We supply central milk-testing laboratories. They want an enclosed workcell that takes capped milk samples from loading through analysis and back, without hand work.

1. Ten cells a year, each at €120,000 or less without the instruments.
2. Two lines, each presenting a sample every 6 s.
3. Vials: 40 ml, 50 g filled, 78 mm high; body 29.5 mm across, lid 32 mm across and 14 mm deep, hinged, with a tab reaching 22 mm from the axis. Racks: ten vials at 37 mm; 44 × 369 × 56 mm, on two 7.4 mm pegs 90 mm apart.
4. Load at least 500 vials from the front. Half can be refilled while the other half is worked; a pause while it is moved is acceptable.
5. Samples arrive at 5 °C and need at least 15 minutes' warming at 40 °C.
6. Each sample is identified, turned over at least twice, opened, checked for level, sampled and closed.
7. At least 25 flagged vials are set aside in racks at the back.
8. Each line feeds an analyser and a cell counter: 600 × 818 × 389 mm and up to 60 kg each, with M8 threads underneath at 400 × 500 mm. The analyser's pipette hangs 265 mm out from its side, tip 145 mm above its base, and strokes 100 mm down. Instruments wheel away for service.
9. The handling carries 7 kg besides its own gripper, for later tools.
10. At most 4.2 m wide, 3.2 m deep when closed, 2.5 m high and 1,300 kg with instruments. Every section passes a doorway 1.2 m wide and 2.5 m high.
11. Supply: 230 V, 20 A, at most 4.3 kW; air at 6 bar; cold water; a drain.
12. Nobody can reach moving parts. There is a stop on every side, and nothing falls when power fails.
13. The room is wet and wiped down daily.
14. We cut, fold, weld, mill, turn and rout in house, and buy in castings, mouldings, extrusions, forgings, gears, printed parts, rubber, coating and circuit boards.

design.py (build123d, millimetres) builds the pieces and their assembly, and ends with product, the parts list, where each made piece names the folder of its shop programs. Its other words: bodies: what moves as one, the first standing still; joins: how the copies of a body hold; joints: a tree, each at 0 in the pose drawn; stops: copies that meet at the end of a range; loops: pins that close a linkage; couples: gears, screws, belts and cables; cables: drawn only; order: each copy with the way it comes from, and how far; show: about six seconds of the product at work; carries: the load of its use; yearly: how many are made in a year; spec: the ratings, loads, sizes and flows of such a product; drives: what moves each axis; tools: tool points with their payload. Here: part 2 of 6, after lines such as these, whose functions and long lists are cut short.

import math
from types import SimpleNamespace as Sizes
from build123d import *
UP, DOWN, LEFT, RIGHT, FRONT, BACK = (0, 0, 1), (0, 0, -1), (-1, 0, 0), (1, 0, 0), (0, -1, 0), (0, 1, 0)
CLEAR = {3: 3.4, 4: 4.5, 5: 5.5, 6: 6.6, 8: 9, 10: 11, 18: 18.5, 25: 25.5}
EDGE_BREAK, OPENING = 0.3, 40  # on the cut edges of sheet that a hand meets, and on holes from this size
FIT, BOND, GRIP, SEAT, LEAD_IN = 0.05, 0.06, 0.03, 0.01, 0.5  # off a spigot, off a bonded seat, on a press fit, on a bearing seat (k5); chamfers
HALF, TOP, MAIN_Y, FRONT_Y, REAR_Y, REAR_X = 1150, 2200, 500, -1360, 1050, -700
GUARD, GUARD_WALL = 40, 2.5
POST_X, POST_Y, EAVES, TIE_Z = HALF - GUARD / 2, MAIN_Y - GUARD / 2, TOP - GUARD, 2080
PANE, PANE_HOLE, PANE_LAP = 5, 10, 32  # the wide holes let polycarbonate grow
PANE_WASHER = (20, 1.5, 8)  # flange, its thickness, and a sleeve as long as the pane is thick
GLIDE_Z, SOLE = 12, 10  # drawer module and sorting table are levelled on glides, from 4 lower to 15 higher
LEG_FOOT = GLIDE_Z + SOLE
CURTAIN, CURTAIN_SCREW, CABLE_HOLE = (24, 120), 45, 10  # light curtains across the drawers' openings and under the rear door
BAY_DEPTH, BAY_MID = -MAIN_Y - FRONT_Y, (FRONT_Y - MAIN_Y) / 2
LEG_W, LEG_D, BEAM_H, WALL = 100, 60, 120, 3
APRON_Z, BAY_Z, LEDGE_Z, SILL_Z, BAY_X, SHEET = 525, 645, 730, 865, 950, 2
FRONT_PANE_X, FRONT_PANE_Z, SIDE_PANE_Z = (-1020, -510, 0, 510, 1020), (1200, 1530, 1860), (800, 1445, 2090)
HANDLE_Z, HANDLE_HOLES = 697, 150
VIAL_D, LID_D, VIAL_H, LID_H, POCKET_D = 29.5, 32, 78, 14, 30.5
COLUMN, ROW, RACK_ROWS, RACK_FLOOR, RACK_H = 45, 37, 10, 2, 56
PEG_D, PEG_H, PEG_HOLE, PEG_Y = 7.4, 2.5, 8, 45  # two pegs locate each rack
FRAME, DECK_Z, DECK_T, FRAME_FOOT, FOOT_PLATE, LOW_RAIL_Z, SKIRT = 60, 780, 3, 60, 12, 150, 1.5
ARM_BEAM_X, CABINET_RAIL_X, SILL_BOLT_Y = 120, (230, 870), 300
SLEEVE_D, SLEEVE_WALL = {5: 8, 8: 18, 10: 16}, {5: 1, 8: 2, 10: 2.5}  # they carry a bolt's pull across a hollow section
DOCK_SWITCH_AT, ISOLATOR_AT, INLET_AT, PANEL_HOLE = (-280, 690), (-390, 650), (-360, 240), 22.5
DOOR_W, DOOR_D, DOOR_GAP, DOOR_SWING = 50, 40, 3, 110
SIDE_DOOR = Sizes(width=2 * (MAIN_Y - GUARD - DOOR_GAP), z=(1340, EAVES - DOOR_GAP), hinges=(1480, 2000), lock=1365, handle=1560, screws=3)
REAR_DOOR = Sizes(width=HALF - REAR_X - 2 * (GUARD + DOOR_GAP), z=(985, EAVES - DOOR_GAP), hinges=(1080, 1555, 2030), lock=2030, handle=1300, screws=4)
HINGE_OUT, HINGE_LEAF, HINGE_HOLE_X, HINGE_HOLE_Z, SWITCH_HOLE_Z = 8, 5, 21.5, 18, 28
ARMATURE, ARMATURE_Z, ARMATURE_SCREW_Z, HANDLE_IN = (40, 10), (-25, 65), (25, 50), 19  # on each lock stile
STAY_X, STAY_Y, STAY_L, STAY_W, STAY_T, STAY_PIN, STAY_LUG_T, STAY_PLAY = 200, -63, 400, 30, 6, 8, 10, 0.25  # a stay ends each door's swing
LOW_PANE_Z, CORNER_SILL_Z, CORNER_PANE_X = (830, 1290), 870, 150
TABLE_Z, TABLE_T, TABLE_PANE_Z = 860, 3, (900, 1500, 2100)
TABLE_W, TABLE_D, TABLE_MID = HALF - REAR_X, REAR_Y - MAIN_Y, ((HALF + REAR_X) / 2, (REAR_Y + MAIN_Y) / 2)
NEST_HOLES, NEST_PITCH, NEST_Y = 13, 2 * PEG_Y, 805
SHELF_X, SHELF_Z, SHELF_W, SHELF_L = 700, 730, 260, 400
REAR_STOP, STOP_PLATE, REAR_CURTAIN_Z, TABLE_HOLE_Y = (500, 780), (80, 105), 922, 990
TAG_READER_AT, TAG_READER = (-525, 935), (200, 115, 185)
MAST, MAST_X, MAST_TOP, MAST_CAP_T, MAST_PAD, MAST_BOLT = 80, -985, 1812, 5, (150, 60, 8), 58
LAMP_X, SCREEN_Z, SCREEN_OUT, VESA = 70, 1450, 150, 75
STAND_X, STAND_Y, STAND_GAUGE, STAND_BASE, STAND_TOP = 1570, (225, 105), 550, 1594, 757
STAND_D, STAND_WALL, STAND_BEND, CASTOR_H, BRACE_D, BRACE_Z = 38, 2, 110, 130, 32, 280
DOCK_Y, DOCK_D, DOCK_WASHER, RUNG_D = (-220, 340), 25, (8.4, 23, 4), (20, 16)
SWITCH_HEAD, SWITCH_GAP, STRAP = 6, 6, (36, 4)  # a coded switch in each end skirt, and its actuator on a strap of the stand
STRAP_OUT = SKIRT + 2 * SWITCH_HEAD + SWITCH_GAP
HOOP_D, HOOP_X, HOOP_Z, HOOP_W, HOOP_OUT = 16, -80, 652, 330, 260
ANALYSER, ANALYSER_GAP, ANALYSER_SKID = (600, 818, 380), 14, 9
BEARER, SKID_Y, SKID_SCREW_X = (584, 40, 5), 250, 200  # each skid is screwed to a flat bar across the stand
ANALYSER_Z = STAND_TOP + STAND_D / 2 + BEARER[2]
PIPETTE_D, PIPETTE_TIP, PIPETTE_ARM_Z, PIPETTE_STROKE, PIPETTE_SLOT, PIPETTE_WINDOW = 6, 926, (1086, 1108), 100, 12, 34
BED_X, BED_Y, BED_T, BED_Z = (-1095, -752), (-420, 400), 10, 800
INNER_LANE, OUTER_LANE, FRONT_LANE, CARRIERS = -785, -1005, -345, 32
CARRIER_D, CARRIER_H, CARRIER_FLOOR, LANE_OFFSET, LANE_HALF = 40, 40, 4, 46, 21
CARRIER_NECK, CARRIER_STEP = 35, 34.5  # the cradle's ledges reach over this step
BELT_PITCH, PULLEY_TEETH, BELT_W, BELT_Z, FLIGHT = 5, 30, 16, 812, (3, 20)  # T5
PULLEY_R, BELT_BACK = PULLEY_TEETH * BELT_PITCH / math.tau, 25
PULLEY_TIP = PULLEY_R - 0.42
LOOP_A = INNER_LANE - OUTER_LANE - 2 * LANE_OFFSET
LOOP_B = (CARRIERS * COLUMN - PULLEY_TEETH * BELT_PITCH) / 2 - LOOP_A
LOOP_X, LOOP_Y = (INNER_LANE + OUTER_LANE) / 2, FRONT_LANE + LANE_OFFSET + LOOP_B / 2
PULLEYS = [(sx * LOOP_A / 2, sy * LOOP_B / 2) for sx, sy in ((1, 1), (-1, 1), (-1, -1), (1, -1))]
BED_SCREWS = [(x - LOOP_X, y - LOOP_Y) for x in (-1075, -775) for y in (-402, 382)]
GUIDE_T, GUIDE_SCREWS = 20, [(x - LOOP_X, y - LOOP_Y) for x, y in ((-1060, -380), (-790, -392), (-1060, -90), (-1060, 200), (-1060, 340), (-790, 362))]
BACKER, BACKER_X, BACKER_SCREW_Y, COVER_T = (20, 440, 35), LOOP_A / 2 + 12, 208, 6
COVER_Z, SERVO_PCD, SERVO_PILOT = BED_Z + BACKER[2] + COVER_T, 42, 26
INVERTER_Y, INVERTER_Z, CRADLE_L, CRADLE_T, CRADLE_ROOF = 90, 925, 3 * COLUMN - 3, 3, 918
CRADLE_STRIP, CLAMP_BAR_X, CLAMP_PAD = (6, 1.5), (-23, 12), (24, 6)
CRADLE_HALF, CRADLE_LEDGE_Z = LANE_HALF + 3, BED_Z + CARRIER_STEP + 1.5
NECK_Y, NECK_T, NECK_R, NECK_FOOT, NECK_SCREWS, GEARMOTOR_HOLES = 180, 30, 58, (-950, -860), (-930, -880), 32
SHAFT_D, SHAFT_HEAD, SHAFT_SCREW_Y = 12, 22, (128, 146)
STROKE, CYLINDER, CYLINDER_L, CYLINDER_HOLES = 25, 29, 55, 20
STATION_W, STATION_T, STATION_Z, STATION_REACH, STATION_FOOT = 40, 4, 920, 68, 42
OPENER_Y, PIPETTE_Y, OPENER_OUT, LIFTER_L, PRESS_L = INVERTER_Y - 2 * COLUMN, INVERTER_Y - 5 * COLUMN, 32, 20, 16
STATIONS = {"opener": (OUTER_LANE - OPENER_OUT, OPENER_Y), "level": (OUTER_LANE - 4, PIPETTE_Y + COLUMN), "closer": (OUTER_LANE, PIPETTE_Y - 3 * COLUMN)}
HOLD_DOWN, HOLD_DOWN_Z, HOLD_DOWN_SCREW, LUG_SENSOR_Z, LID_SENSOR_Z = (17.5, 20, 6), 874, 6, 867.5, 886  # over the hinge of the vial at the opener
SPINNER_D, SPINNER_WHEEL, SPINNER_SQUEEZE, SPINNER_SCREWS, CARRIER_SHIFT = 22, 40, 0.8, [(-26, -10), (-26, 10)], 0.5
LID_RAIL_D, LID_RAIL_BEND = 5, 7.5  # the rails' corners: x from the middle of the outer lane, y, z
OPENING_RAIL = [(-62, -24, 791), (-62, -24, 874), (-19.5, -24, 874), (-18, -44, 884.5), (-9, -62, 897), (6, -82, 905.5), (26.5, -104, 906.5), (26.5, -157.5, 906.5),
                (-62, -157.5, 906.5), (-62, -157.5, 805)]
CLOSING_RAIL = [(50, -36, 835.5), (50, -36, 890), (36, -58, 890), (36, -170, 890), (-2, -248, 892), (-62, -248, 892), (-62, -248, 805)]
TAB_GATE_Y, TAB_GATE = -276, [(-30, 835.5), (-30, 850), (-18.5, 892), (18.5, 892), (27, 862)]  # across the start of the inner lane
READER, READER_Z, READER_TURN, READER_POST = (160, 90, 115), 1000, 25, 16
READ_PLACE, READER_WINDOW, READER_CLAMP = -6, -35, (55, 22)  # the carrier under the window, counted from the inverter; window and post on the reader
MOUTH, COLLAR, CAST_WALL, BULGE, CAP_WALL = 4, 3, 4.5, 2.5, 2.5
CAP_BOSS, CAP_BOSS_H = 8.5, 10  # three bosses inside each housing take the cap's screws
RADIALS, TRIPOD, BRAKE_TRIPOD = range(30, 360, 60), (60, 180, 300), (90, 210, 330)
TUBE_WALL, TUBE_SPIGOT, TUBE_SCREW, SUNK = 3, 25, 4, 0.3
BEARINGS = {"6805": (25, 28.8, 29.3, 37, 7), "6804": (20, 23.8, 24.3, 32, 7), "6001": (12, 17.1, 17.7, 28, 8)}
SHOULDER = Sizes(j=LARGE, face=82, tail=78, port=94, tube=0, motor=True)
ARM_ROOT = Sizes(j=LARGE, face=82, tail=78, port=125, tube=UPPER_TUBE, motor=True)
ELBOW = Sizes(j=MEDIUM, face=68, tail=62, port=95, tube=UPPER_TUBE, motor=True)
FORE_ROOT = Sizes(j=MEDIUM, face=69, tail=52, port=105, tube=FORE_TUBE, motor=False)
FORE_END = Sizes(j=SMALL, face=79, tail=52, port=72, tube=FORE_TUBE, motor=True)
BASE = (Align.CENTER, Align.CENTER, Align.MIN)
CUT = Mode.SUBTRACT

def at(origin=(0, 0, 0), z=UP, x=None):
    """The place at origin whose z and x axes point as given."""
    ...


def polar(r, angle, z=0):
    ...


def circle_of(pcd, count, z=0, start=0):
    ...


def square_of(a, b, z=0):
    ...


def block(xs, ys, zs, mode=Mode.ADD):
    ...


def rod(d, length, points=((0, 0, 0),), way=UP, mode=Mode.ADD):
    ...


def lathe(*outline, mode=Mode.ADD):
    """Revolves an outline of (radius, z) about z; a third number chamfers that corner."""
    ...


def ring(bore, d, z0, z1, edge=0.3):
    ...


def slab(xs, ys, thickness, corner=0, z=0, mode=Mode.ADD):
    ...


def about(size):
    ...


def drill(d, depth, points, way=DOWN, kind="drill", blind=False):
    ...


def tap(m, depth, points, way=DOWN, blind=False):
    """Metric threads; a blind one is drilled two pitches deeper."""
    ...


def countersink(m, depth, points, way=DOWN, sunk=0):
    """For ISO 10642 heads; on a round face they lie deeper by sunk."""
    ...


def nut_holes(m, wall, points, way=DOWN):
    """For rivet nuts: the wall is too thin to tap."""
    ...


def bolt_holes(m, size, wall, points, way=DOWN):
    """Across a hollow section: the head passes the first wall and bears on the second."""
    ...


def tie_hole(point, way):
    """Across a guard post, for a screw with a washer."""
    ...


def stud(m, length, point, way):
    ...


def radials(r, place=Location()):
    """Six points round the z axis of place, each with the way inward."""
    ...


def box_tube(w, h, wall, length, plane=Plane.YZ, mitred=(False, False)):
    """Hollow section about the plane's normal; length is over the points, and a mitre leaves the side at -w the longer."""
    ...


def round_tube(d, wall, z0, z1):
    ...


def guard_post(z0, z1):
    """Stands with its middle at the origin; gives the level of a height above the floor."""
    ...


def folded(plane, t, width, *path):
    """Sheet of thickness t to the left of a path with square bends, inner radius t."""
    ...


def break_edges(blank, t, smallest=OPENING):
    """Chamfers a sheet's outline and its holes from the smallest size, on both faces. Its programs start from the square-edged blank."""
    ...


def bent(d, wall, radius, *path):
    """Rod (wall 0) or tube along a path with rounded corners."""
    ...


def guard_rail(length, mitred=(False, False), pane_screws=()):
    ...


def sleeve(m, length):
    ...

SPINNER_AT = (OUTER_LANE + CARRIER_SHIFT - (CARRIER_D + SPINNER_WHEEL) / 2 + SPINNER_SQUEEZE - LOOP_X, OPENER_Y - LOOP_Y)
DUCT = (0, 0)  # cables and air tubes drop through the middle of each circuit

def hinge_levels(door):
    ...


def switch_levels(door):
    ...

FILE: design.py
def make_side_sill():
    with BuildPart() as sill:
        box_tube(GUARD, GUARD, GUARD_WALL, 2 * (MAIN_Y - GUARD))
        bolt_holes(6, GUARD, GUARD_WALL, [(y, 0, GUARD / 2) for y in (-SILL_BOLT_Y, SILL_BOLT_Y)])
    return sill.part


CORNER_W, CORNER_X = REAR_X + HALF - GUARD, (REAR_X - HALF + GUARD) / 2


def make_corner_top_rail():
    return guard_rail(CORNER_W + GUARD, pane_screws=[x - GUARD / 2 for x in (-CORNER_PANE_X, CORNER_PANE_X)])


def make_corner_sill():
    return guard_rail(CORNER_W, pane_screws=(-CORNER_PANE_X, CORNER_PANE_X))


def make_tube_plug():
    with BuildPart() as plug:
        slab(about(GUARD), about(GUARD), 3, GUARD_WALL + 1)
        slab(about(GUARD - 2 * GUARD_WALL + 0.04), about(GUARD - 2 * GUARD_WALL + 0.04), 12, 1.5, -12)
    return plug.part


def door_screws(door):
    return [(door.width - 240) * (k / (door.screws - 1) - 0.5) for k in range(door.screws)]


def door_member(length, mitred=(True, True), nuts=(), sleeves=()):
    """Lies along x with its outer edge toward -y and its outside face up."""
    with BuildPart() as member:
        box_tube(DOOR_W, DOOR_D, WALL, length, mitred=mitred)
        if nuts:
            nut_holes(5, WALL, [(x, y, DOOR_D / 2) for x, y in nuts])
        if sleeves:
            drill(CLEAR[5], DOOR_D, [(x, y, -DOOR_D / 2) for x, y in sleeves], UP)
            drill(SLEEVE_D[5] + 0.5, WALL, [(x, y, -DOOR_D / 2) for x, y in sleeves], UP)
    return member.part


def stile_holes(door):
    return [(z - sum(door.z) / 2, HINGE_HOLE_X - (DOOR_GAP + DOOR_W) / 2) for z in hinge_levels(door)]


def door_height(door):
    return door.z[1] - door.z[0]


def make_side_door_rail():
    return door_member(SIDE_DOOR.width, nuts=[(x, 0) for x in door_screws(SIDE_DOOR)])


def make_side_hinge_stile():
    return door_member(door_height(SIDE_DOOR), nuts=stile_holes(SIDE_DOOR))


def lock_stile(door):
    """Its +x end is the lower one."""
    middle = sum(door.z) / 2
    with BuildPart() as stile:
        box_tube(DOOR_W, DOOR_D, WALL, door_height(door), mitred=(True, True))
        nut_holes(5, WALL, [(middle - door.lock - z, 0, -DOOR_D / 2) for z in ARMATURE_SCREW_Z], UP)
        bolt_holes(6, DOOR_D, WALL, [(middle - door.handle + z, HANDLE_IN - DOOR_W / 2, -DOOR_D / 2) for z in about(HANDLE_HOLES)], UP)
    return stile.part


def make_side_lock_stile():
    return lock_stile(SIDE_DOOR)


def make_rear_door_rail():
    return door_member(REAR_DOOR.width, nuts=[(x, 0) for x in door_screws(REAR_DOOR)])


def make_rear_hinge_stile():
    return door_member(door_height(REAR_DOOR), sleeves=stile_holes(REAR_DOOR))


def make_rear_lock_stile():
    return lock_stile(REAR_DOOR)


def make_rear_kick_rail():
    return door_member(REAR_DOOR.width - 2 * DOOR_W, (False, False))


def make_hinge_leaf():
    """On the post, at -x of the pin."""
    with BuildPart() as leaf:
        block((-36, -7.5), (-HINGE_OUT, HINGE_LEAF - HINGE_OUT), about(60))
        for z in (-30, 15):
            block((-8, 0), (-HINGE_OUT, HINGE_LEAF - HINGE_OUT), (z, z + 15))
            rod(14, 15, [(0, 0, z)])
        rod(6, 60, [(0, 0, -30)])
        drill(CLEAR[5], HINGE_LEAF, [(-HINGE_HOLE_X, -HINGE_OUT, z) for z in (-HINGE_HOLE_Z, HINGE_HOLE_Z)], BACK)
    return leaf.part


def make_hinge_flap():
    with BuildPart() as flap:
        block((8, 36), (-HINGE_OUT, HINGE_LEAF - HINGE_OUT), about(60))
        block((2, 8), (-HINGE_OUT, HINGE_LEAF - HINGE_OUT), (-15, 14.8))
        rod(14, 29.8, [(0, 0, -15)])
        rod(6.1, 60, [(0, 0, -30)], mode=CUT)
        drill(CLEAR[5], HINGE_LEAF, [(HINGE_HOLE_X, -HINGE_OUT, z) for z in (-HINGE_HOLE_Z, HINGE_HOLE_Z)], BACK)
    return flap.part


def make_hinge_sleeve():
    return sleeve(5, DOOR_D - WALL)


def make_hinge_nut_plate():
    with BuildPart() as plate:
        slab(about(24), about(60), 8, 4)
        tap(5, 8, [(0, y, 8) for y in (-HINGE_HOLE_Z, HINGE_HOLE_Z)])
    return plate.part


def make_door_lock():
    """On the post's inner face; its magnet and reader lie behind the stile's armature plate, at -x."""
    with BuildPart() as lock:
        slab((-20, 16), about(84), 8, 4)
        slab((-20, -10), about(84), ARMATURE[1] + 24, 4)
        slab((-68, -10), about(84), 24, 4, ARMATURE[1])
        drill(CLEAR[5], 8, [(0, y, 8) for y in (-SWITCH_HOLE_Z, SWITCH_HOLE_Z)])
    return lock.part


def make_armature_plate():
    w, t = ARMATURE
    with BuildPart() as plate:
        slab(about(w), ARMATURE_Z, t, 4)
        countersink(5, t, [(0, z, t) for z in ARMATURE_SCREW_Z])
    return plate.part


def stay_pin(swing):
    """How far from the hinge the stay's pin stands in its track."""
    pivot = Vector(STAY_X, STAY_Y).rotate(Axis.Z, -swing)
    return pivot.X + math.sqrt(STAY_L ** 2 - (pivot.Y - STAY_Y) ** 2)


def make_stay_lug():
    with BuildPart() as lug:
        slab(about(2 * STAY_W), about(STAY_W), STAY_LUG_T, 3)
        tap(6, STAY_LUG_T, [(0, 0, STAY_LUG_T)])
    return lug.part


def make_stay_arm():
    with BuildPart() as arm:
        with BuildSketch(), Locations((STAY_L / 2, 0)):
            SlotCenterToCenter(STAY_L, STAY_W - 8)
        extrude(amount=STAY_T)
        drill(STAY_PIN + 0.2, STAY_T, [(0, 0, STAY_T)])
        tap(6, STAY_T, [(STAY_L, 0, STAY_T)])
        break_edges(arm.part, STAY_T)
    return arm.part


def make_stay_track():
    """x counts from the hinge; the near end of the slot stops the door."""
    near, far, width = stay_pin(DOOR_SWING) + 0.15, stay_pin(0) + 3, STAY_PIN + 0.3
    with BuildPart() as track:
        slab((round(near) - 25, far + 20), about(STAY_W), STAY_T, 3)
        with BuildSketch(), Locations(((near + far) / 2, 0)):
            SlotCenterToCenter(far - near, width)
        extrude(amount=STAY_T, mode=CUT)
        break_edges(track.part, STAY_T)
    return track.part


def make_stay_screw():
    """Its shoulder seats on z = 0"""
    neck = STAY_T + 2 * STAY_PLAY
    with BuildPart() as screw:
        lathe((0, 0), (STAY_PIN / 2, 0), (STAY_PIN / 2, neck), (6.5, neck), (6.5, neck + 5, LEAD_IN), (0, neck + 5))
        stud(6, STAY_T, (0, 0, 0), DOWN)
    return screw.part


def make_curtain_unit():
    """Sender or receiver; its back, on the post, is z = 0"""
    w, h = CURTAIN
    with BuildPart() as unit:
        slab(about(w), about(h), w, 2)
        slab((5, w / 2 - 2), about(h - 6), 0.5, z=w - 0.5, mode=CUT)  # lenses
        drill(CLEAR[5], w, [(0, y, w) for y in about(2 * CURTAIN_SCREW)])
    return unit.part


def pane(xs, ys, screws, windows=()):
    with BuildPart() as sheet:
        slab(xs, ys, PANE, 4)
        drill(PANE_HOLE, PANE, [(x, y, PANE) for x, y in screws])
        for window in windows:
            slab(*window, PANE, 4, mode=CUT)
    return sheet.part


def make_pane_washer():
    """Its flange lies on z = 0"""
    flange, t, sleeve_d = PANE_WASHER
    with BuildPart() as washer:
        lathe((CLEAR[5] / 2, -PANE), (sleeve_d / 2, -PANE), (sleeve_d / 2, 0), (flange / 2, 0), (flange / 2, t, LEAD_IN), (CLEAR[5] / 2, t))
    return washer.part


FRONT_PANE_SCREWS = [(x, z) for x in FRONT_PANE_X for z in (SILL_Z + GUARD / 2, EAVES + GUARD / 2)] + [(x, z) for x in (-POST_X, POST_X) for z in FRONT_PANE_Z]
BAY_PANE_SCREWS = [(y, z) for y in about(BAY_DEPTH - GUARD) for z in SIDE_PANE_Z]
LOW_PANE_SCREWS = [(y, z) for y in (-POST_Y, POST_Y) for z in LOW_PANE_Z]
CORNER_PANE_SCREWS = [(x, z) for x in (-CORNER_PANE_X, CORNER_PANE_X) for z in (CORNER_SILL_Z, EAVES + GUARD / 2)]
TABLE_PANE_SCREWS = [(y, z) for y in about(TABLE_D - GUARD) for z in TABLE_PANE_Z]


def make_front_pane():
    """Lies behind its frame on all four sides; the upper corners are notched for the top rails."""
    x = HALF - GUARD
    notches = [(sorted((s * (x - 3), s * HALF)), (EAVES - 3, TOP)) for s in (-1, 1)]
    return pane(about(2 * (x + PANE_LAP)), (SILL_Z + GUARD - PANE_LAP, EAVES + PANE_LAP), FRONT_PANE_SCREWS, notches)


def make_bay_pane():
    return pane(about(BAY_DEPTH - 2 * (GUARD - PANE_LAP)), (LEDGE_Z + 3, EAVES + PANE_LAP), BAY_PANE_SCREWS)


def make_circuit_pane():
    """The analyser's pipette and its arm pass through when the stand is docked; a hand doesn't."""
    arm = sum(PIPETTE_ARM_Z) / 2
    windows = [([-PIPETTE_Y + y for y in about(w)], zs) for w, zs in ((PIPETTE_SLOT, (PIPETTE_TIP - 10, PIPETTE_ARM_Z[1] + PIPETTE_STROKE + 15)), (PIPETTE_WINDOW, [arm + z for z in about(PIPETTE_WINDOW)]))]
    return pane(about(2 * (MAIN_Y - GUARD + PANE_LAP)), (DECK_Z + 5, SIDE_DOOR.z[0] - DOOR_GAP), LOW_PANE_SCREWS, windows)


def make_corner_pane():
    return pane(about(CORNER_W - 14), (DECK_Z + 5, EAVES + PANE_LAP), CORNER_PANE_SCREWS)


def make_table_pane():
    return pane(about(TABLE_D - 2 * (GUARD - PANE_LAP)), (TABLE_Z + 3, EAVES + PANE_LAP), TABLE_PANE_SCREWS)


def door_pane_screws(door):
    return [(x, z) for x in door_screws(door) for z in about(door_height(door) - DOOR_W)]


def make_side_door_pane():
    return pane(about(SIDE_DOOR.width - 76), about(door_height(SIDE_DOOR) - 20), door_pane_screws(SIDE_DOOR))


def make_rear_door_pane():
    return pane(about(REAR_DOOR.width - 76), about(door_height(REAR_DOOR) - 20), door_pane_screws(REAR_DOOR))


def table_post(bolt_z=0, hinged=False, locked=False):
    with BuildPart() as post:
        level = guard_post(LEG_FOOT, EAVES)
        side = 1 if locked or bolt_z > LOW_RAIL_Z else -1
        nut_holes(5, GUARD_WALL, [(side * GUARD / 2, 0, level(z)) for z in TABLE_PANE_Z], (-side, 0, 0))
        if bolt_z:
            tie_hole((0, GUARD / 2, level(TIE_Z)), FRONT)
            bolt_holes(10, GUARD, GUARD_WALL, [(0, GUARD / 2, level(bolt_z))], FRONT)
        else:
            nut_holes(5, GUARD_WALL, [(-side * GUARD / 2, 0, level(REAR_CURTAIN_Z + z)) for z in about(2 * CURTAIN_SCREW)], (side, 0, 0))
        if hinged:
            nut_holes(5, GUARD_WALL, [(0, GUARD / 2, level(z)) for z in hinge_levels(REAR_DOOR)], FRONT)
        if locked:
            nut_holes(5, GUARD_WALL, [(0, -GUARD / 2, level(z)) for z in switch_levels(REAR_DOOR)], BACK)
    return post.part


def make_table_left_post():
    return table_post(LOW_RAIL_Z)


def make_table_right_post():
    return table_post(2 * LOW_RAIL_Z)


def make_table_hinge_post():
    return table_post(hinged=True)


def make_table_lock_post():
    return table_post(locked=True)


def make_table_sole():
    with BuildPart() as sole:
        slab(about(GUARD), about(GUARD), SOLE, 4)
        tap(10, SOLE, [(0, 0, SOLE)])
    return sole.part


def make_table_rail():
    return guard_rail(TABLE_W - 2 * GUARD)


def make_table_end_rail():
    return guard_rail(TABLE_D - 2 * GUARD)


def make_rear_top_rail():
    return guard_rail(TABLE_W, (True, True))


def make_table_top_rail():
    return guard_rail(TABLE_D, (False, True))


TAG_READER_SCREWS = [(TAG_READER_AT[0] + x, TAG_READER_AT[1]) for x in about(TAG_READER[0] - 40)]
TABLE_HOLES = [(x, TABLE_HOLE_Y - TABLE_MID[1]) for x in about(TABLE_W - 2 * GUARD - CURTAIN[0])]


def make_table_top():
    with BuildPart() as top:
        slab(about(TABLE_W), about(TABLE_D), TABLE_T)
        with GridLocations(TABLE_W - GUARD, TABLE_D - GUARD, 2, 2):
            Box(GUARD + 1, GUARD + 1, TABLE_T, align=BASE, mode=CUT)
        drill(PEG_HOLE, TABLE_T, [(NEST_PITCH * (k - NEST_HOLES // 2), NEST_Y - TABLE_MID[1], TABLE_T) for k in range(NEST_HOLES)])  # for the pegs of sorting racks
        drill(CLEAR[5], TABLE_T, [(x - TABLE_MID[0], y - TABLE_MID[1], TABLE_T) for x, y in TAG_READER_SCREWS])
        drill(16, TABLE_T, [(TAG_READER_AT[0] - TABLE_MID[0], TAG_READER_AT[1] - TABLE_MID[1], TABLE_T)])
        drill(CABLE_HOLE, TABLE_T, [(x, y, TABLE_T) for x, y in TABLE_HOLES])  # the light curtain's cables
        break_edges(top.part, TABLE_T, PEG_HOLE)
    return top.part


SHELF_PLACES = [(COLUMN * k, SHELF_L / 2) for k in range(-2, 3)]


def make_rack_shelf():
    with BuildPart() as shelf:
        folded(Plane.YZ, TABLE_T, SHELF_W, (SHELF_L, 25), (SHELF_L, 0), (TABLE_T, 0), (TABLE_T, TABLE_Z - SHELF_Z - 10))
        drill(PEG_HOLE, TABLE_T, [(x, y + v, 0) for x, y in SHELF_PLACES for v in (-PEG_Y, PEG_Y)])
        break_edges(shelf.part, TABLE_T, PEG_HOLE)
    return shelf.part


def make_stop_plate():
    w, h = STOP_PLATE
    with BuildPart() as plate:
        slab(about(w), (-w / 2, h - w / 2), TABLE_T, 6)
        drill(PANEL_HOLE, TABLE_T, [(0, 0, TABLE_T)])
    return plate.part


def make_tag_reader():
    w, d, h = TAG_READER
    with BuildPart() as reader:
        block(about(w), about(d), (0, h))
        fillet(reader.edges().filter_by(Axis.Z), 8)
        tap(5, 15, [(x, 0, 0) for x in about(w - 40)], UP)
    return reader.part


MAST_FOOT = LOW_RAIL_Z - FRAME / 2


def make_mast():
    with BuildPart() as mast:
        box_tube(MAST, MAST, SHEET, MAST_TOP - MAST_FOOT, Plane.XY)
        drill(20, SHEET, [(0, MAST / 2, z - (MAST_TOP + MAST_FOOT) / 2) for z in (SCREEN_Z, MAST_TOP - 60)], FRONT)  # cable ways
        chamfer(mast.faces().sort_by(Axis.Z)[0].edges() + [e for e in mast.edges() if e.is_closed], EDGE_BREAK)
    return mast.part


def make_mast_pad():
    w, h, t = MAST_PAD
    with BuildPart() as pad:
        slab(about(w), about(h), t, 4)
        drill(CLEAR[6], t, [(x, 0, t) for x in (-MAST_BOLT, MAST_BOLT)])
    return pad.part


def make_mast_cap():
    with BuildPart() as cap:
        slab((-MAST / 2, LAMP_X + 25), about(MAST), MAST_CAP_T, 4)
        drill(PANEL_HOLE, MAST_CAP_T, [(LAMP_X, 0, MAST_CAP_T)])
    return cap.part


def make_stack_light():
    with BuildPart() as light:
        grooves = [p for z in (50, 95, 140, 185) for p in ((25, z - 2), (23, z - 2), (23, z + 2), (25, z + 2))]
        lathe((0, 0), (25, 0), *grooves, (25, 225, 4), (0, 225))
        stud(22, 30, (0, 0, 0), DOWN)
    return light.part


def make_screen_plate():
    with BuildPart() as plate:
        slab((-70, SCREEN_OUT - 20), (-140, 70), TABLE_T, 8)
        drill(CLEAR[4], TABLE_T, square_of(VESA / 2, VESA / 2, TABLE_T))  # VESA 75
        drill(PANEL_HOLE, TABLE_T, [(0, -108, TABLE_T), (0, 0, TABLE_T)])
    return plate.part


def make_touchscreen():
    with BuildPart() as screen:
        slab(about(190), about(135), 28, 8)
        slab(about(155), about(90), 1, 1, 27, CUT)
        tap(4, 11, square_of(VESA / 2, VESA / 2), UP)
    return screen.part


# ======== Analysers and their stands ========
DOCK_ON_STAND = [y - STAND_Y[0] for y in DOCK_Y]
DOCK_L = STAND_X - (STAND_GAUGE + STAND_D) / 2 - HALF
CASE_Y = (ANALYSER[1] + ANALYSER_GAP) / 2
PIPETTE_X, PIPETTE_ON_CASE = -STAND_X - OUTER_LANE, {"right": CASE_Y - PIPETTE_Y - STAND_Y[0], "left": STAND_Y[1] - PIPETTE_Y - CASE_Y}


def make_stand_hoop():
    with BuildPart() as hoop:
        y = STAND_BASE / 2
        bent(STAND_D, STAND_WALL, STAND_BEND, (0, -y, CASTOR_H), (0, -y, STAND_TOP), (0, y, STAND_TOP), (0, y, CASTOR_H))
        drill(SLEEVE_D[8], STAND_D, [(STAND_D / 2, y, STAND_TOP) for y in DOCK_ON_STAND], LEFT)
    return hoop.part


def make_dock_sleeve():
    """It leaves the dock screw 3 of play all round, for the floor."""
    return sleeve(8, STAND_D)


def coped_tube(d, span, onto):
    """Along z, between two tubes of diameter onto that run along x, span apart."""
    reach = span / 2 - math.sqrt(onto ** 2 - d ** 2) / 2 - 1
    with BuildPart() as tube:
        round_tube(d, STAND_WALL, -reach, reach)
        drill(onto, d, [(d / 2, 0, z) for z in about(span)], LEFT, kind="cope")
    return tube.part


def make_cross_brace():
    return coped_tube(BRACE_D, STAND_GAUGE, STAND_D)


def make_long_brace():
    return coped_tube(RUNG_D[0], STAND_BASE, STAND_D)


def make_shelf_bearer():
    return coped_tube(RUNG_D[1], STAND_GAUGE, RUNG_D[0])


def make_analyser_bearer():
    l, w, t = BEARER
    with BuildPart() as bearer:
        slab(about(l), about(w), t, 4)
        drill(CLEAR[8], t, [(x, 0, t) for x in (-SKID_SCREW_X, SKID_SCREW_X)])
        break_edges(bearer.part, t)
    return bearer.part


def make_wire_shelf():
    with BuildPart() as shelf:
        rod(4, STAND_BASE - BRACE_D, [(30 * k, (BRACE_D - STAND_BASE) / 2, 2) for k in range(-7, 8)], BACK)
        rod(4, 440, [(-220, y * STAND_BASE / 6, 4.5) for y in range(-2, 3)], RIGHT)
    return shelf.part


def make_castor():
    """Wheel, hooded fork, pedal, swivel head and stem, drawn braked and in one piece"""
    with BuildPart() as castor:
        with BuildSketch(Plane.YZ) as fork:
            Polygon((-20, 34), (20, 34), (36, 106), (-36, 106), align=None)
            fillet(fork.vertices(), 10)
        extrude(amount=26, both=True)
        block(about(40), about(80), (30, 92), CUT)
        with BuildPart() as wheel:
            rod(100, 32, [(-16, 0, 50)], RIGHT)
            fillet(wheel.edges().filter_by(GeomType.CIRCLE), 8)
        rod(16, 58, [(-29, 0, 50)], RIGHT)
        slab(about(48), (-72, -25), 6, 6, 96)
        rod(58, 16, [(0, 0, 106)])
        rod(46, CASTOR_H - 106, [(0, 0, 106)])
        rod(14, 50, [(0, 0, CASTOR_H)])
        rod(30, 4, [(0, 0, CASTOR_H + 46)])
    return castor.part


def make_castor_expander():
    with BuildPart() as expander:  # the stem's nut swells it into the leg
        ring(14, STAND_D - 2 * STAND_WALL + 1, CASTOR_H, CASTOR_H + 46, 2)
    return expander.part


def make_keyboard_hoop():
    with BuildPart() as hoop:
        bent(HOOP_D, 1.5, 40, (-HOOP_W / 2, HOOP_OUT, 0), (-HOOP_W / 2, -HOOP_OUT, 0), (HOOP_W / 2, -HOOP_OUT, 0), (HOOP_W / 2, HOOP_OUT, 0))
    return hoop.part


def make_hoop_plug():
    with BuildPart() as plug:
        lathe((0, -10), (HOOP_D / 2 - 1.3, -10, LEAD_IN), (HOOP_D / 2 - 1.3, 0), (HOOP_D / 2, 0), (HOOP_D / 2, 3, 1), (0, 3))
    return plug.part


def make_dock_pin():
    with BuildPart() as pin:
        lathe((0, 0), (DOCK_D / 2, 0, 1), (DOCK_D / 2, DOCK_L, 1), (0, DOCK_L))
        tap(8, 18, [(0, 0, 0)], UP, blind=True)
        tap(8, 18, [(0, 0, DOCK_L)], DOWN, blind=True)
    return pin.part


def make_dock_strap():
    """Its face toward the frame is z = 0, and the actuator's axis is z"""
    w, t = STRAP
    top = STAND_TOP - STAND_D / 2 - DOCK_SWITCH_AT[1]
    with BuildPart() as strap:
        folded(Plane.YZ, t, w, (-w / 2, 0), (top, 0), (top, DOCK_L + STAND_D - STRAP_OUT))
        drill(CLEAR[18], t, [(0, 0, 0)], UP)
        break_edges(strap.part, t)
    return strap.part


def make_dock_switch(length):
    """Either half of the coded pair, drawn with its front nut, which seats on z = 0"""
    with BuildPart() as half:
        rod(25, 4)
        rod(16, SWITCH_HEAD)
        stud(18, length, (0, 0, 0), DOWN)
    return half.part


def analyser(pipette=None):
    """Stands on skids at z = 0; pipette is the place along y of a sampling head on the side toward -x."""
    w, l, h = ANALYSER
    with BuildPart() as case:
        slab(about(w), about(l), h, 14, ANALYSER_SKID)
        fillet(case.edges().group_by(Axis.Z)[-1], 12)
        for z in (ANALYSER_SKID + 180, ANALYSER_SKID + 330):
            slab(about(w + 2), about(l + 2), 6, z=z, mode=CUT)
            slab(about(w - 10), about(l - 10), 6, 9, z)
        for y in (-SKID_Y, SKID_Y):
            block(about(BEARER[0]), (y - BEARER[1] / 2, y + BEARER[1] / 2), (0, ANALYSER_SKID))
        tap(8, 16, square_of(SKID_SCREW_X, SKID_Y), UP)
        if pipette is not None:
            low, high = (z - ANALYSER_Z for z in PIPETTE_ARM_Z)
            block((-w / 2 - 95, -w / 2 + 10), (pipette - 50, pipette + 50), (ANALYSER_SKID, 125))
            block((-w / 2 - 95, -w / 2 - 35), (pipette - 50, pipette + 50), (-110, ANALYSER_SKID))
            rod(28, 230, [(-w / 2 - 65, pipette, 120)])
            block((PIPETTE_X - 12, -w / 2 - 15), (pipette - 12, pipette + 12), (low, high))
            rod(PIPETTE_D + 0.05, high - low, [(PIPETTE_X, pipette, low)], mode=CUT)
    return case.part


def make_right_analyser():
    return analyser(PIPETTE_ON_CASE["right"])


def make_left_analyser():
    return analyser(PIPETTE_ON_CASE["left"])


def make_pipette():
    """Its tip is z = 0; it slides in the analyser's arm, between two collars."""
    r, low, high = PIPETTE_D / 2, PIPETTE_ARM_Z[0] - PIPETTE_TIP, PIPETTE_ARM_Z[1] + PIPETTE_STROKE - PIPETTE_TIP
    with BuildPart() as needle:
        lathe((0, 0), (r, 0, 1.5), (r, low - 5), (r + 1.5, low - 5), (r + 1.5, low), (r, low), (r, high), (r + 1.5, high), (r + 1.5, high + 5), (0, high + 5))
    return needle.part


def make_cell_counter():
    return analyser()


# ======== Processing circuit, about the middle of its loop ========
LANE_X = OUTER_LANE - LOOP_X
CRADLE_Y = (INVERTER_Y - LOOP_Y - CRADLE_L / 2 - 1.5, INVERTER_Y - LOOP_Y + CRADLE_L / 2 + 1.5)
BED = ([x - LOOP_X for x in BED_X], [y - LOOP_Y for y in BED_Y])
BACKER_SCREWS = square_of(BACKER_X, BACKER_SCREW_Y)
GATE_FOOT = (TAB_GATE[0][0] - LANE_X, TAB_GATE_Y - LOOP_Y)
CYLINDER_SCREWS = [(s * CYLINDER_HOLES / 2, s * CYLINDER_HOLES / 2) for s in (-1, 1)]
GEARMOTOR_SCREWS = [(s * GEARMOTOR_HOLES / 2, s * GEARMOTOR_HOLES / 2) for s in (-1, 1)]
SERVO_SCREWS = circle_of(SERVO_PCD, 4, 0, 45)
STATION_SCREWS = [(STATION_REACH + x, 0) for x in (21, 34)]
SPINNER_FEET = [(SPINNER_AT[0] + x, SPINNER_AT[1] + y) for x, y in SPINNER_SCREWS]
TAKE_UP = 3  # the idler that tightens the belt


def loop_band(r, height, z=0, mode=Mode.ADD):
    """All that lies within r of the four pulleys' rectangle."""
    slab(about(LOOP_A + 2 * r), about(LOOP_B + 2 * r), height, r, z, mode)


def rail_foot(corner, z):
    return (LANE_X + corner[0], corner[1] - LOOP_Y, z)


def on_loop(s):
    """The place s along the belt's pitch line, anticlockwise from the inverter, with x pointing outward."""
    s = (s + LOOP_Y + LOOP_B / 2 - INVERTER_Y) % (CARRIERS * COLUMN)
    for k, run in ((2, LOOP_B), (3, LOOP_A), (4, LOOP_B), (5, LOOP_A)):
        bend = min(max(s - run, 0), PULLEY_R * math.pi / 2)
        if s <= run + PULLEY_R * math.pi / 2 or k == 5:
            return Pos(*PULLEYS[k % 4]) * Rot(0, 0, 90 * k + math.degrees(bend / PULLEY_R)) * Pos(0, min(s - run, 0))
        s -= run + PULLEY_R * math.pi / 2


READER_PLACE = Pos((on_loop(READ_PLACE * COLUMN) * Pos(LANE_OFFSET, 0)).position) * Rot(0, 0, READER_TURN) * Pos(-READER_WINDOW, 0, READER_Z)
READER_FOOT = tuple((READER_PLACE * Pos(*READER_CLAMP)).position)[:2]


def make_circuit_bed():
    """Its top is z = 0."""
    with BuildPart() as bed:
        slab(*BED, BED_T, 10, -BED_T)
        block((BED[0][0], LANE_X + LANE_HALF + 4), CRADLE_Y, (-BED_T, 0), CUT)  # the cradle swings through here
        drill(CLEAR[6], BED_T, [(x, y, 0) for x, y in BED_SCREWS] + [(*READER_FOOT, 0)])
        drill(30, BED_T, [(*DUCT, 0)])
        drill(SERVO_PILOT + 0.5, BED_T, [(*PULLEYS[0], 0)])
        countersink(4, BED_T, [(PULLEYS[0][0] + x, PULLEYS[0][1] + y, 0) for x, y, _ in SERVO_SCREWS])
        drill(8.2, BED_T, [(x, y, 0) for x, y in PULLEYS[1:TAKE_UP]])
        with BuildSketch(at((*PULLEYS[TAKE_UP], 0), UP, (1, -1, 0)) * Pos(-1.5, 0)):
            SlotOverall(14, 10)  # from 4 slack to 1 over
        extrude(amount=-BED_T, mode=CUT)
        drill(SPINNER_D + 1, BED_T, [(*SPINNER_AT, 0)])
        tap(4, BED_T, [(x, y, 0) for x, y in SPINNER_FEET])
        drill(LID_RAIL_D + 0.1, BED_T, [rail_foot(OPENING_RAIL[0], 0)])
        tap(5, BED_T, [(x, y, 0) for x, y in GUIDE_SCREWS] + BACKER_SCREWS)
    return bed.part


def make_bed_spacer():
    with BuildPart() as spacer:
        height = BED_Z - BED_T - DECK_Z
        lathe((CLEAR[6] / 2, 0), (10, 0, LEAD_IN), (10, height, LEAD_IN), (CLEAR[6] / 2, height))
    return spacer.part

def make_lane_guide():
    with BuildPart() as guide:
        slab(*BED, GUIDE_T, 10)
        loop_band(LANE_OFFSET + LANE_HALF, GUIDE_T, mode=CUT)
        block((BED[0][0], LANE_X), CRADLE_Y, (0, GUIDE_T), CUT)
        drill(CLEAR[5], GUIDE_T, [(x, y, GUIDE_T) for x, y in GUIDE_SCREWS])
        drill(12, GUIDE_T, [(x, y, GUIDE_T) for x, y in BED_SCREWS])
        drill(READER_POST + 1, GUIDE_T, [(*READER_FOOT, GUIDE_T)], kind="mill")
        drill(SPINNER_D + 1, GUIDE_T, [(*SPINNER_AT, GUIDE_T)], kind="mill")
        drill(CLEAR[4], GUIDE_T, [(x, y, GUIDE_T) for x, y in SPINNER_FEET])
        drill(LID_RAIL_D + 2, GUIDE_T, [rail_foot(corner, GUIDE_T) for corner in (OPENING_RAIL[0], OPENING_RAIL[-1], CLOSING_RAIL[-1])])  # room for the bent rails' scatter
    return guide.part


def make_belt_backer():
    w, l, h = BACKER
    with BuildPart() as backer:
        block(about(w), about(l), (0, h))
        drill(CLEAR[5], h, [(0, y, h) for y in (-BACKER_SCREW_Y, BACKER_SCREW_Y)])
    return backer.part


def make_island_cover():
    """Its top is z = 0."""
    with BuildPart() as cover:
        loop_band(BELT_BACK - 1, COVER_T, -COVER_T)
        rod(120, COVER_T, [(LANE_X + CARRIER_SHIFT + CARRIER_NECK / 2 + 60, SPINNER_AT[1], 0)], DOWN)  # a bump, against which the spinner presses the carrier's neck
        block((LANE_X, LANE_X + CRADLE_HALF + 3), CRADLE_Y, (-COVER_T, 0), CUT)  # room for the cradle's keeper
        countersink(5, COVER_T, BACKER_SCREWS)
        drill(CLEAR[6], COVER_T, [(x - LOOP_X, NECK_Y + NECK_T / 2 - LOOP_Y, 0) for x in NECK_SCREWS])
        drill(24, COVER_T, [(*DUCT, 0)])
        tap(4, COVER_T, [(sx + x - LOOP_X, sy - LOOP_Y, 0) for sx, sy in STATIONS.values() for x, _ in STATION_SCREWS])
        drill(LID_RAIL_D + 0.1, COVER_T, [rail_foot(CLOSING_RAIL[0], 0), (*GATE_FOOT, 0)])
    return cover.part


def make_flight_belt():
    """The teeth are left off"""
    with BuildPart() as belt:
        loop_band(BELT_BACK, BELT_W)
        with Locations(*(on_loop(COLUMN * (k + 0.5)) for k in range(CARRIERS))):
            block((BELT_BACK - 0.6, BELT_BACK + FLIGHT[1]), about(FLIGHT[0]), (0, BELT_W))
        loop_band(PULLEY_TIP, BELT_W, mode=CUT)
    return belt.part


def pulley_rim(bore):
    """Thirty T5 teeth over a flange; the belt's lower edge is z = 0"""
    ring(bore, 2 * PULLEY_TIP, 0, BELT_W + 3)
    with PolarLocations(PULLEY_TIP, PULLEY_TEETH):
        Box(2.5, 2.6, BELT_W + 3, align=BASE, mode=CUT)
    ring(bore, 2 * BELT_BACK - 0.5, -1.5, 0)


def make_drive_pulley():
    with BuildPart() as pulley:
        pulley_rim(10)
        ring(10, 28, -10, -1.5)
        block((0, 6.4), about(3), (-10, BELT_W + 3), CUT)  # keyway, DIN 6885
    return pulley.part


def make_idler_wheel():
    with BuildPart() as wheel:
        pulley_rim(14.05)
    return wheel.part


def make_idler_stud():
    z = BELT_Z - BED_Z
    with BuildPart() as pin:
        lathe((0, 0), (10, 0), (10, z - 1.5), (7, z - 1.5), (7, z + BELT_W + 3.1), (10, z + BELT_W + 3.1), (10, z + BELT_W + 5.5), (0, z + BELT_W + 5.5))
        stud(8, BED_T + 9, (0, 0, 0), DOWN)
    return pin.part


def make_index_servo():
    """Its flange is z = 0"""
    with BuildPart() as servo:
        slab(about(42), about(42), 52, 5, -52)
        slab(about(40), about(40), 85, 4, -137)
        rod(SERVO_PILOT, 3)
        rod(12.05, 20, [(0, 0, 3)], DOWN, CUT)
        rod(18.05, 6.1, [(0, 0, -11)], DOWN, CUT)
        tap(4, 9, SERVO_SCREWS)
    return servo.part


def make_index_shaft():
    top = BELT_Z + BELT_W + 3 - BED_Z + BED_T
    with BuildPart() as shaft:
        lathe((0, -17), (9, -17), (9, -11.05), (6, -11.05), (6, top - BELT_W - 13), (5 + GRIP / 2, top - BELT_W - 13), (5 + GRIP / 2, top, LEAD_IN), (0, top))
        block((0, 6.2), about(2.98), (top - 24, top - 2))
    return shaft.part


def make_carrier():
    with BuildPart() as carrier:
        lathe((4, 0), (CARRIER_D / 2, 0, 1), (CARRIER_D / 2, CARRIER_STEP, 0.3), (CARRIER_NECK / 2, CARRIER_STEP), (CARRIER_NECK / 2, CARRIER_H, 0.3), (POCKET_D / 2, CARRIER_H, 1.5),
              (POCKET_D / 2, CARRIER_FLOOR), (4, CARRIER_FLOOR))
    return carrier.part


def make_inverter_neck():
    """A gooseneck about the inverter's axis, which is its z axis."""
    foot, (x0, x1) = COVER_Z - INVERTER_Z, (x - OUTER_LANE for x in NECK_FOOT)
    with BuildPart() as neck:
        with BuildSketch() as outline:
            with BuildLine():
                crown = ThreePointArc(polar(NECK_R, 55)[:2], (-NECK_R * 0.8, NECK_R * 0.6), (-math.sqrt(NECK_R ** 2 - 30 ** 2), -30))
                Polyline(crown @ 1, (x0, -30), (x0, foot), (x1, foot), (x1, -30), crown @ 0)
            make_face()
            for corner, radius in (((x0, -30), 12), ((x1, -30), 30), (crown @ 1, 8)):
                fillet(outline.vertices().sort_by_distance(corner)[0], radius)
        extrude(amount=NECK_T)
        drill(BEARINGS["6001"][3], NECK_T, [(0, 0, NECK_T)], kind="bore")
        tap(4, 10, [(-x, y, 0) for x, y in GEARMOTOR_SCREWS], UP, blind=True)
        tap(6, 12, [(x - OUTER_LANE, foot, NECK_T / 2) for x in NECK_SCREWS], BACK, blind=True)
    return neck.part


def make_inverter_shaft():
    """Its shoulder is z = 0; the flat on its head takes the cradle, the one on its tail the gear motor."""
    head, r = NECK_Y - SHAFT_SCREW_Y[0] + 10, (SHAFT_D + SEAT) / 2
    with BuildPart() as shaft:
        lathe((0, -head), (SHAFT_HEAD / 2, -head, 1), (SHAFT_HEAD / 2, -1), (8, -1), (8, 0), (r, 0), (r, NECK_T, LEAD_IN), (5, NECK_T), (5, NECK_T + 18, LEAD_IN), (0, NECK_T + 18))
        block(about(SHAFT_HEAD), (CRADLE_ROOF - INVERTER_Z, -SHAFT_HEAD), (-head, -16), CUT)
        block(about(10), (-4, -6), (NECK_T + 3, NECK_T + 18), CUT)
        tap(4, 10, [(0, CRADLE_ROOF - INVERTER_Z, y - NECK_Y) for y in SHAFT_SCREW_Y], BACK, blind=True)
    return shaft.part


def make_inverter_motor():
    with BuildPart() as motor:
        slab(about(42), about(42), 5, 4)
        rod(36, 45)
        slab(about(40), about(40), 70, 5, 45)
        rod(18.05, 22, mode=CUT)
        rod(24.05, 4.1, [(0, 0, 18)], mode=CUT)
        drill(CLEAR[4], 5, [(x, y, 5) for x, y in GEARMOTOR_SCREWS])
        rod(9, 115, [(x, y, 5) for x, y in GEARMOTOR_SCREWS], mode=CUT)
    return motor.part


def make_inverter_hub():
    with BuildPart() as hub:
        lathe((5 + BOND / 2, 1), (9, 1), (9, 18.05), (12, 18.05), (12, 22), (0, 22), (0, 19), (5 + BOND / 2, 19))
        block(about(8), (-4 - BOND / 2, -6), (4, 19))
    return hub.part


def make_cradle():
    """A length of the track, about the inverter's axis."""
    floor, roof, wall = BED_Z - CRADLE_T - INVERTER_Z, CRADLE_ROOF - INVERTER_Z, -CRADLE_HALF - CRADLE_T
    with BuildPart() as cradle:
        folded(Plane.XZ, CRADLE_T, CRADLE_L, (CRADLE_HALF + CRADLE_STRIP[1], roof), (wall, roof), (wall, floor), (LANE_HALF + CRADLE_STRIP[1], floor))
        drill(10, CRADLE_T, [(0, 0, roof)])
        tap(3, CRADLE_T, [(x, y, roof) for x, y in CYLINDER_SCREWS])
        drill(CLEAR[4], CRADLE_T, [(0, y - INVERTER_Y, roof) for y in SHAFT_SCREW_Y])
        drill(8, CRADLE_T, [(0, y - INVERTER_Y, floor) for y in SHAFT_SCREW_Y], UP)  # drains, and the way in for a key
    return cradle.part


def make_cradle_strip():
    """One is the ledge over the carriers' step on the wall's side, and one stands behind their feet"""
    with BuildPart() as strip:
        slab(about(CRADLE_STRIP[0]), about(CRADLE_L), CRADLE_STRIP[1])
    return strip.part


def make_cradle_keeper():
    """Hangs from the cradle's roof, clear of the lids' tabs. Its ledge and the wall's guide the carriers' necks, so an empty carrier hangs on both when it is turned over"""
    (w, t), ledge = CRADLE_STRIP, CRADLE_LEDGE_Z - INVERTER_Z
    with BuildPart() as keeper:
        folded(Plane.XZ, t, CRADLE_L, (CRADLE_HALF - w, ledge), (CRADLE_HALF + t, ledge), (CRADLE_HALF + t, CRADLE_ROOF - CRADLE_T - INVERTER_Z))
    return keeper.part


def make_cylinder():
    with BuildPart() as body:
        slab(about(CYLINDER), about(CYLINDER), CYLINDER_L, 3)
        rod(8.05, 12, mode=CUT)
        rod(16.05, STROKE + 8, [(0, 0, 12)], mode=CUT)
        drill(CLEAR[3], CYLINDER_L, [(x, y, CYLINDER_L) for x, y in CYLINDER_SCREWS])
        rod(6.2, CYLINDER_L - 16, [(x, y, 16) for x, y in CYLINDER_SCREWS], mode=CUT)
    return body.part


ROD_END = -6


def make_cylinder_rod():
    """Drawn in, in the frame of its cylinder."""
    with BuildPart() as piston:
        lathe((0, ROD_END), (4, ROD_END), (4, 12 + STROKE), (8, 12 + STROKE), (8, 20 + STROKE), (0, 20 + STROKE))
        tap(4, 10, [(0, 0, ROD_END)], UP)
    return piston.part


def make_clamp_bar():
    with BuildPart() as bar:  # the cradle's wall keeps it from turning
        block(CLAMP_BAR_X, about(CRADLE_L - 12), (-10, 0))
        countersink(4, 10, [(0, 0, -10)], UP)
    return bar.part


def make_clamp_pad():
    with BuildPart() as pad:
        rod(*CLAMP_PAD, way=DOWN)
    return pad.part


def station_bracket(opener):
    """The tool's axis is z; the cover is z = 0."""
    top = STATION_Z + STATION_T - COVER_Z
    with BuildPart() as bracket:
        folded(Plane.XZ, STATION_T, STATION_W, (STATION_REACH + STATION_FOOT, STATION_T), (STATION_REACH + STATION_T, STATION_T), (STATION_REACH + STATION_T, top), (-20, top))
        drill(14, STATION_T, [(0, 0, top)])
        tap(3, STATION_T, [(x, y, top) for x, y in CYLINDER_SCREWS])
        drill(CLEAR[4], STATION_T, [(x, y, STATION_T) for x, y in STATION_SCREWS])
        if opener:
            drill(CLEAR[3], STATION_T, [(STATION_REACH + STATION_T, y, HOLD_DOWN_Z - COVER_Z) for y in (-HOLD_DOWN_SCREW, HOLD_DOWN_SCREW)], LEFT)
            tap(4, STATION_T, [(STATION_REACH + STATION_T, 0, z - COVER_Z) for z in (LUG_SENSOR_Z, LID_SENSOR_Z)], LEFT)
    return bracket.part


def make_station_bracket():
    return station_bracket(False)


def make_opener_bracket():
    return station_bracket(True)


def make_lid_holder():
    """Lies 1 over the vial's hinge, so the vial stays seated when its lid is pulled open"""
    reach, w, t = HOLD_DOWN
    with BuildPart() as finger:
        slab((-reach, 0), about(w), t, 1, -t / 2)
        tap(3, 7, [(0, y, 0) for y in (-HOLD_DOWN_SCREW, HOLD_DOWN_SCREW)], LEFT, blind=True)
    return finger.part


def make_lug_sensor():
    """One sees the vial's hinge come round, and one that the lid has popped"""
    with BuildPart() as sensor:
        rod(7, 8)
        stud(4, 15.5, (0, 0, 0), DOWN)
    return sensor.part


def make_spinner_motor():
    """Its flange lies on z = 0"""
    with BuildPart() as motor:
        slab((-32, 12), about(30), 3, 4)
        rod(SPINNER_D, 62, way=DOWN)
        rod(6.05, 16, [(0, 0, 3)], DOWN, CUT)
        rod(10.05, 4.1, [(0, 0, -9)], DOWN, CUT)
        drill(CLEAR[4], 3, [(x, y, 3) for x, y in SPINNER_SCREWS])
    return motor.part


def make_spinner_hub():
    with BuildPart() as hub:
        lathe((0, -13.05), (5, -13.05), (5, -9.05), (3, -9.05), (3, 7), (SPINNER_WHEEL / 2 - 4, 7), (SPINNER_WHEEL / 2 - 4, 17), (0, 17))
    return hub.part


def make_spinner_tyre():
    with BuildPart() as tyre:
        ring(SPINNER_WHEEL - 8, SPINNER_WHEEL, 7, 17, 1.5)
    return tyre.part


def make_lid_lifter():
    """Waits with its rim 2 under the lid's tab, and is drawn up to pop the lid."""
    with BuildPart() as lifter:
        lathe((CLEAR[4] / 2, -LIFTER_L), (14, -LIFTER_L, LEAD_IN), (14, 3 - LIFTER_L, 1), (5, 3 - LIFTER_L), (5, 0, LEAD_IN), (CLEAR[4] / 2, 0))
    return lifter.part


def make_lid_press():
    with BuildPart() as pad:
        lathe((4, -PRESS_L), (14, -PRESS_L, 1.5), (14, 0, 1), (CLEAR[4] / 2, 0), (CLEAR[4] / 2, -6), (4, -6))
    return pad.part


def make_level_sensor():
    with BuildPart() as sensor:
        slab(about(CYLINDER), about(CYLINDER), 4, 3)
        lathe((0, -10), (6, -10), (6, 0), (10, 0), (10, 56, 3), (0, 56))
        drill(CLEAR[3], 4, [(x, y, 4) for x, y in CYLINDER_SCREWS])
    return sensor.part


def lid_rail(corners):
    """Its first foot is the origin."""
    with BuildPart() as rail:
        bent(LID_RAIL_D, 0, LID_RAIL_BEND, *(tuple(Vector(corner) - Vector(corners[0])) for corner in corners))
    return rail.part


def make_opening_rail():
    """Takes the popped lid by its tab, outside the vial's mouth, and stands it upright for the level sensor and the pipette."""
    return lid_rail(OPENING_RAIL)


def make_closing_rail():
    """Runs along the back of the upright lid, which keeps the vial from turning, and then lays it down for the closer."""
    return lid_rail(CLOSING_RAIL)


def make_tab_gate():
    """Turns each lid's tab along the lane, away from where the fingers come down."""
    return lid_rail([(x, 0, z) for x, z in TAB_GATE])


def make_reader_post():
    length = READER_Z - BED_Z
    with BuildPart() as post:
        lathe((0, 0), (READER_POST / 2, 0, LEAD_IN), (READER_POST / 2, length + 25, LEAD_IN), (0, length + 25))
        tap(6, 14, [(0, 0, 0)], UP, blind=True)
    return post.part


def make_code_reader():
    w, d, h = READER
    with BuildPart() as reader:
        block(about(w), about(d), (0, h))
        fillet(reader.edges(), 12)
        rod(READER_POST, 25, [(*READER_CLAMP, 0)], mode=CUT)
        block((READER_WINDOW - 20, READER_WINDOW + 20), about(40), (0, 2), CUT)  # window, over the lids in the rear lane
    return reader.part


# ======== Arm ========
def port_place(h):
    """On the port's face, z outward along the port, x along the barrel."""
    return at((h.port, 0, -h.face), RIGHT, UP)


def port_section(h):
    """Through the port's axis, between two of its screws."""
    return Plane((0, 0, -h.face), x_dir=RIGHT, z_dir=Vector(UP).rotate(Axis.X, 30))


def housing_ends(h):
    return -MOUTH if h.motor else 0, -h.face - h.tail


def tube_seat(h):
    return h.tube / 2 - TUBE_WALL - 0.1


def housing_skin(h, stock=0):
    """The T-shaped outside: a gently bellied barrel, and a port that is straight for a joint or flows into a tube."""
    r, (mouth, cap) = h.j.r, housing_ends(h)
    with BuildPart() as skin:
        with BuildSketch(Plane.XZ):
            with BuildLine():
                ThreePointArc((r, mouth), (r + BULGE, -h.face), (r, cap))
                Polyline((r, cap), *([(r, cap - stock)] if stock else []), (0, cap - stock), (0, mouth + stock), *([(r, mouth + stock)] if stock else []), (r, mouth))
            make_face()
        revolve(axis=Axis.Z)
        with BuildSketch(port_section(h)):
            with BuildLine():
                if h.tube:
                    root, seat, end = min(r - 2, h.tail - 6), tube_seat(h) + stock, h.port + TUBE_SPIGOT + stock
                    Spline((0, root), (h.port, h.tube / 2), tangents=(RIGHT, RIGHT))
                    Polyline((h.port, h.tube / 2), *([(h.port + stock, h.tube / 2)] if stock else []), (h.port + stock, seat), (end, seat), (end, 0), (0, 0), (0, root))
                else:
                    Polyline((0, r - 1), (h.port + stock, r - 1), (h.port + stock, 0), (0, 0), close=True)
            make_face()
        revolve(axis=Axis((0, 0, -h.face), RIGHT))
        fillet([e for e in skin.edges(Select.NEW) if e.geom_type == GeomType.BSPLINE], 5 if h.tube else 1.5)
    return skin.part


def barrel_bore(h):
    """The barrel's inside as (radius, z, machined) from the mouth to the cap."""
    j, (mouth, cap) = h.j, housing_ends(h)
    hollow = j.r - CAST_WALL
    if h.motor:
        seat = [(j.gear_d / 2, mouth, True), (j.gear_d / 2, j.shoulder, True), (j.case_r + 2, j.shoulder, False), (j.case_r + 2, j.ledge_end, False),
                (hollow - 2.5, j.ledge_end, False), (hollow, j.ledge_end - 2.5, False)]
    else:
        seat = [(j.socket / 2, mouth, True), (j.socket / 2, -j.spigot - 1, True), (j.socket / 2 - 3, -j.spigot - 1, False), (j.socket / 2 - 3, -j.spigot - 5, False), (hollow, -j.spigot - 10, False)]
    return seat + [(hollow, cap, False)]


def housing_room(h, stock=0):
    """What the sand core leaves hollow"""
    j, (mouth, cap) = h.j, housing_ends(h)
    outline = [(r - stock * cut, z + stock * (k in (0, 1, 2))) for k, (r, z, cut) in enumerate(barrel_bore(h))]
    outline[-1] = (outline[-1][0], cap - stock)
    with BuildPart() as room:
        with BuildSketch(port_section(h)):
            if h.tube:
                throat, end = tube_seat(h) - 7, h.port + TUBE_SPIGOT + stock
                Polygon((0, 0), (end, 0), (end, throat), (h.port - 6, throat), (0, min(j.r - 2, h.tail - 6) - 5), align=None)
            else:
                Rectangle(h.port + stock, j.socket / 2 - 3, align=Align.MIN)
        revolve(axis=Axis((0, 0, -h.face), RIGHT))
        if h.motor:
            lathe((0, j.ledge_end), (j.r - 1, j.ledge_end, CAST_WALL + 1.5), (j.r - 1, j.shoulder + 6), (j.r + 1, j.gear_end + 10), (j.r + 1, 0), (0, 0), mode=CUT)  # keeps the reducer's seat whole
        if not h.tube and not stock:
            rod(j.socket, j.spigot + 0.5, [(h.port, 0, -h.face)], LEFT)
        lathe((0, mouth + stock), *dict.fromkeys(outline), (0, cap - stock))
        with BuildSketch(Plane.XY.offset(cap - stock)) as bosses:
            Circle(j.r + 1)
            Circle(j.r - CAST_WALL, mode=CUT)
            with PolarLocations(j.r - CAP_BOSS / 2, 3, TRIPOD[0]):
                Circle(CAP_BOSS / 2)
            fillet([v for v in bosses.vertices() if abs(v.Y) > 1], 2)
        extrude(amount=CAP_BOSS_H + stock, mode=CUT)
    return room.part


def housing(h):
    j, (mouth, cap), port = h.j, housing_ends(h), port_place(h)
    skin, room = housing_skin(h), housing_room(h)
    with BuildPart() as casting:
        add(skin)
        add(room, mode=CUT)
        if h.motor:
            tap(j.gear_screw, j.shoulder - j.ledge_end + 1, circle_of(j.gear_pcd, j.gear_n, j.shoulder, 180 / j.gear_n))
        else:
            for point, way in radials(j.r + 0.5, Pos(0, 0, -j.spigot / 2)):
                countersink(j.radial[0], j.r + 1 - j.socket / 2, [point], way, SUNK)
        tap(3, 6, [polar(j.r - CAP_BOSS / 2, a, cap) for a in TRIPOD], UP, blind=True)
        if h.tube:
            for point, way in radials(tube_seat(h), port * Pos(0, 0, TUBE_SPIGOT / 2)):
                tap(TUBE_SCREW, 7.5, [point], way)
        else:
            for point, way in radials(j.r - 1, port * Pos(0, 0, -j.spigot / 2)):
                countersink(j.radial[0], j.r - j.socket / 2 - 0.5, [point], way, SUNK)
    return casting.part


def make_shoulder_housing():
    return housing(SHOULDER)


def make_upper_arm_housing():
    return housing(ARM_ROOT)


def make_elbow_housing():
    return housing(ELBOW)


def make_forearm_housing():
    return housing(FORE_ROOT)


def make_forearm_end_housing():
    return housing(FORE_END)
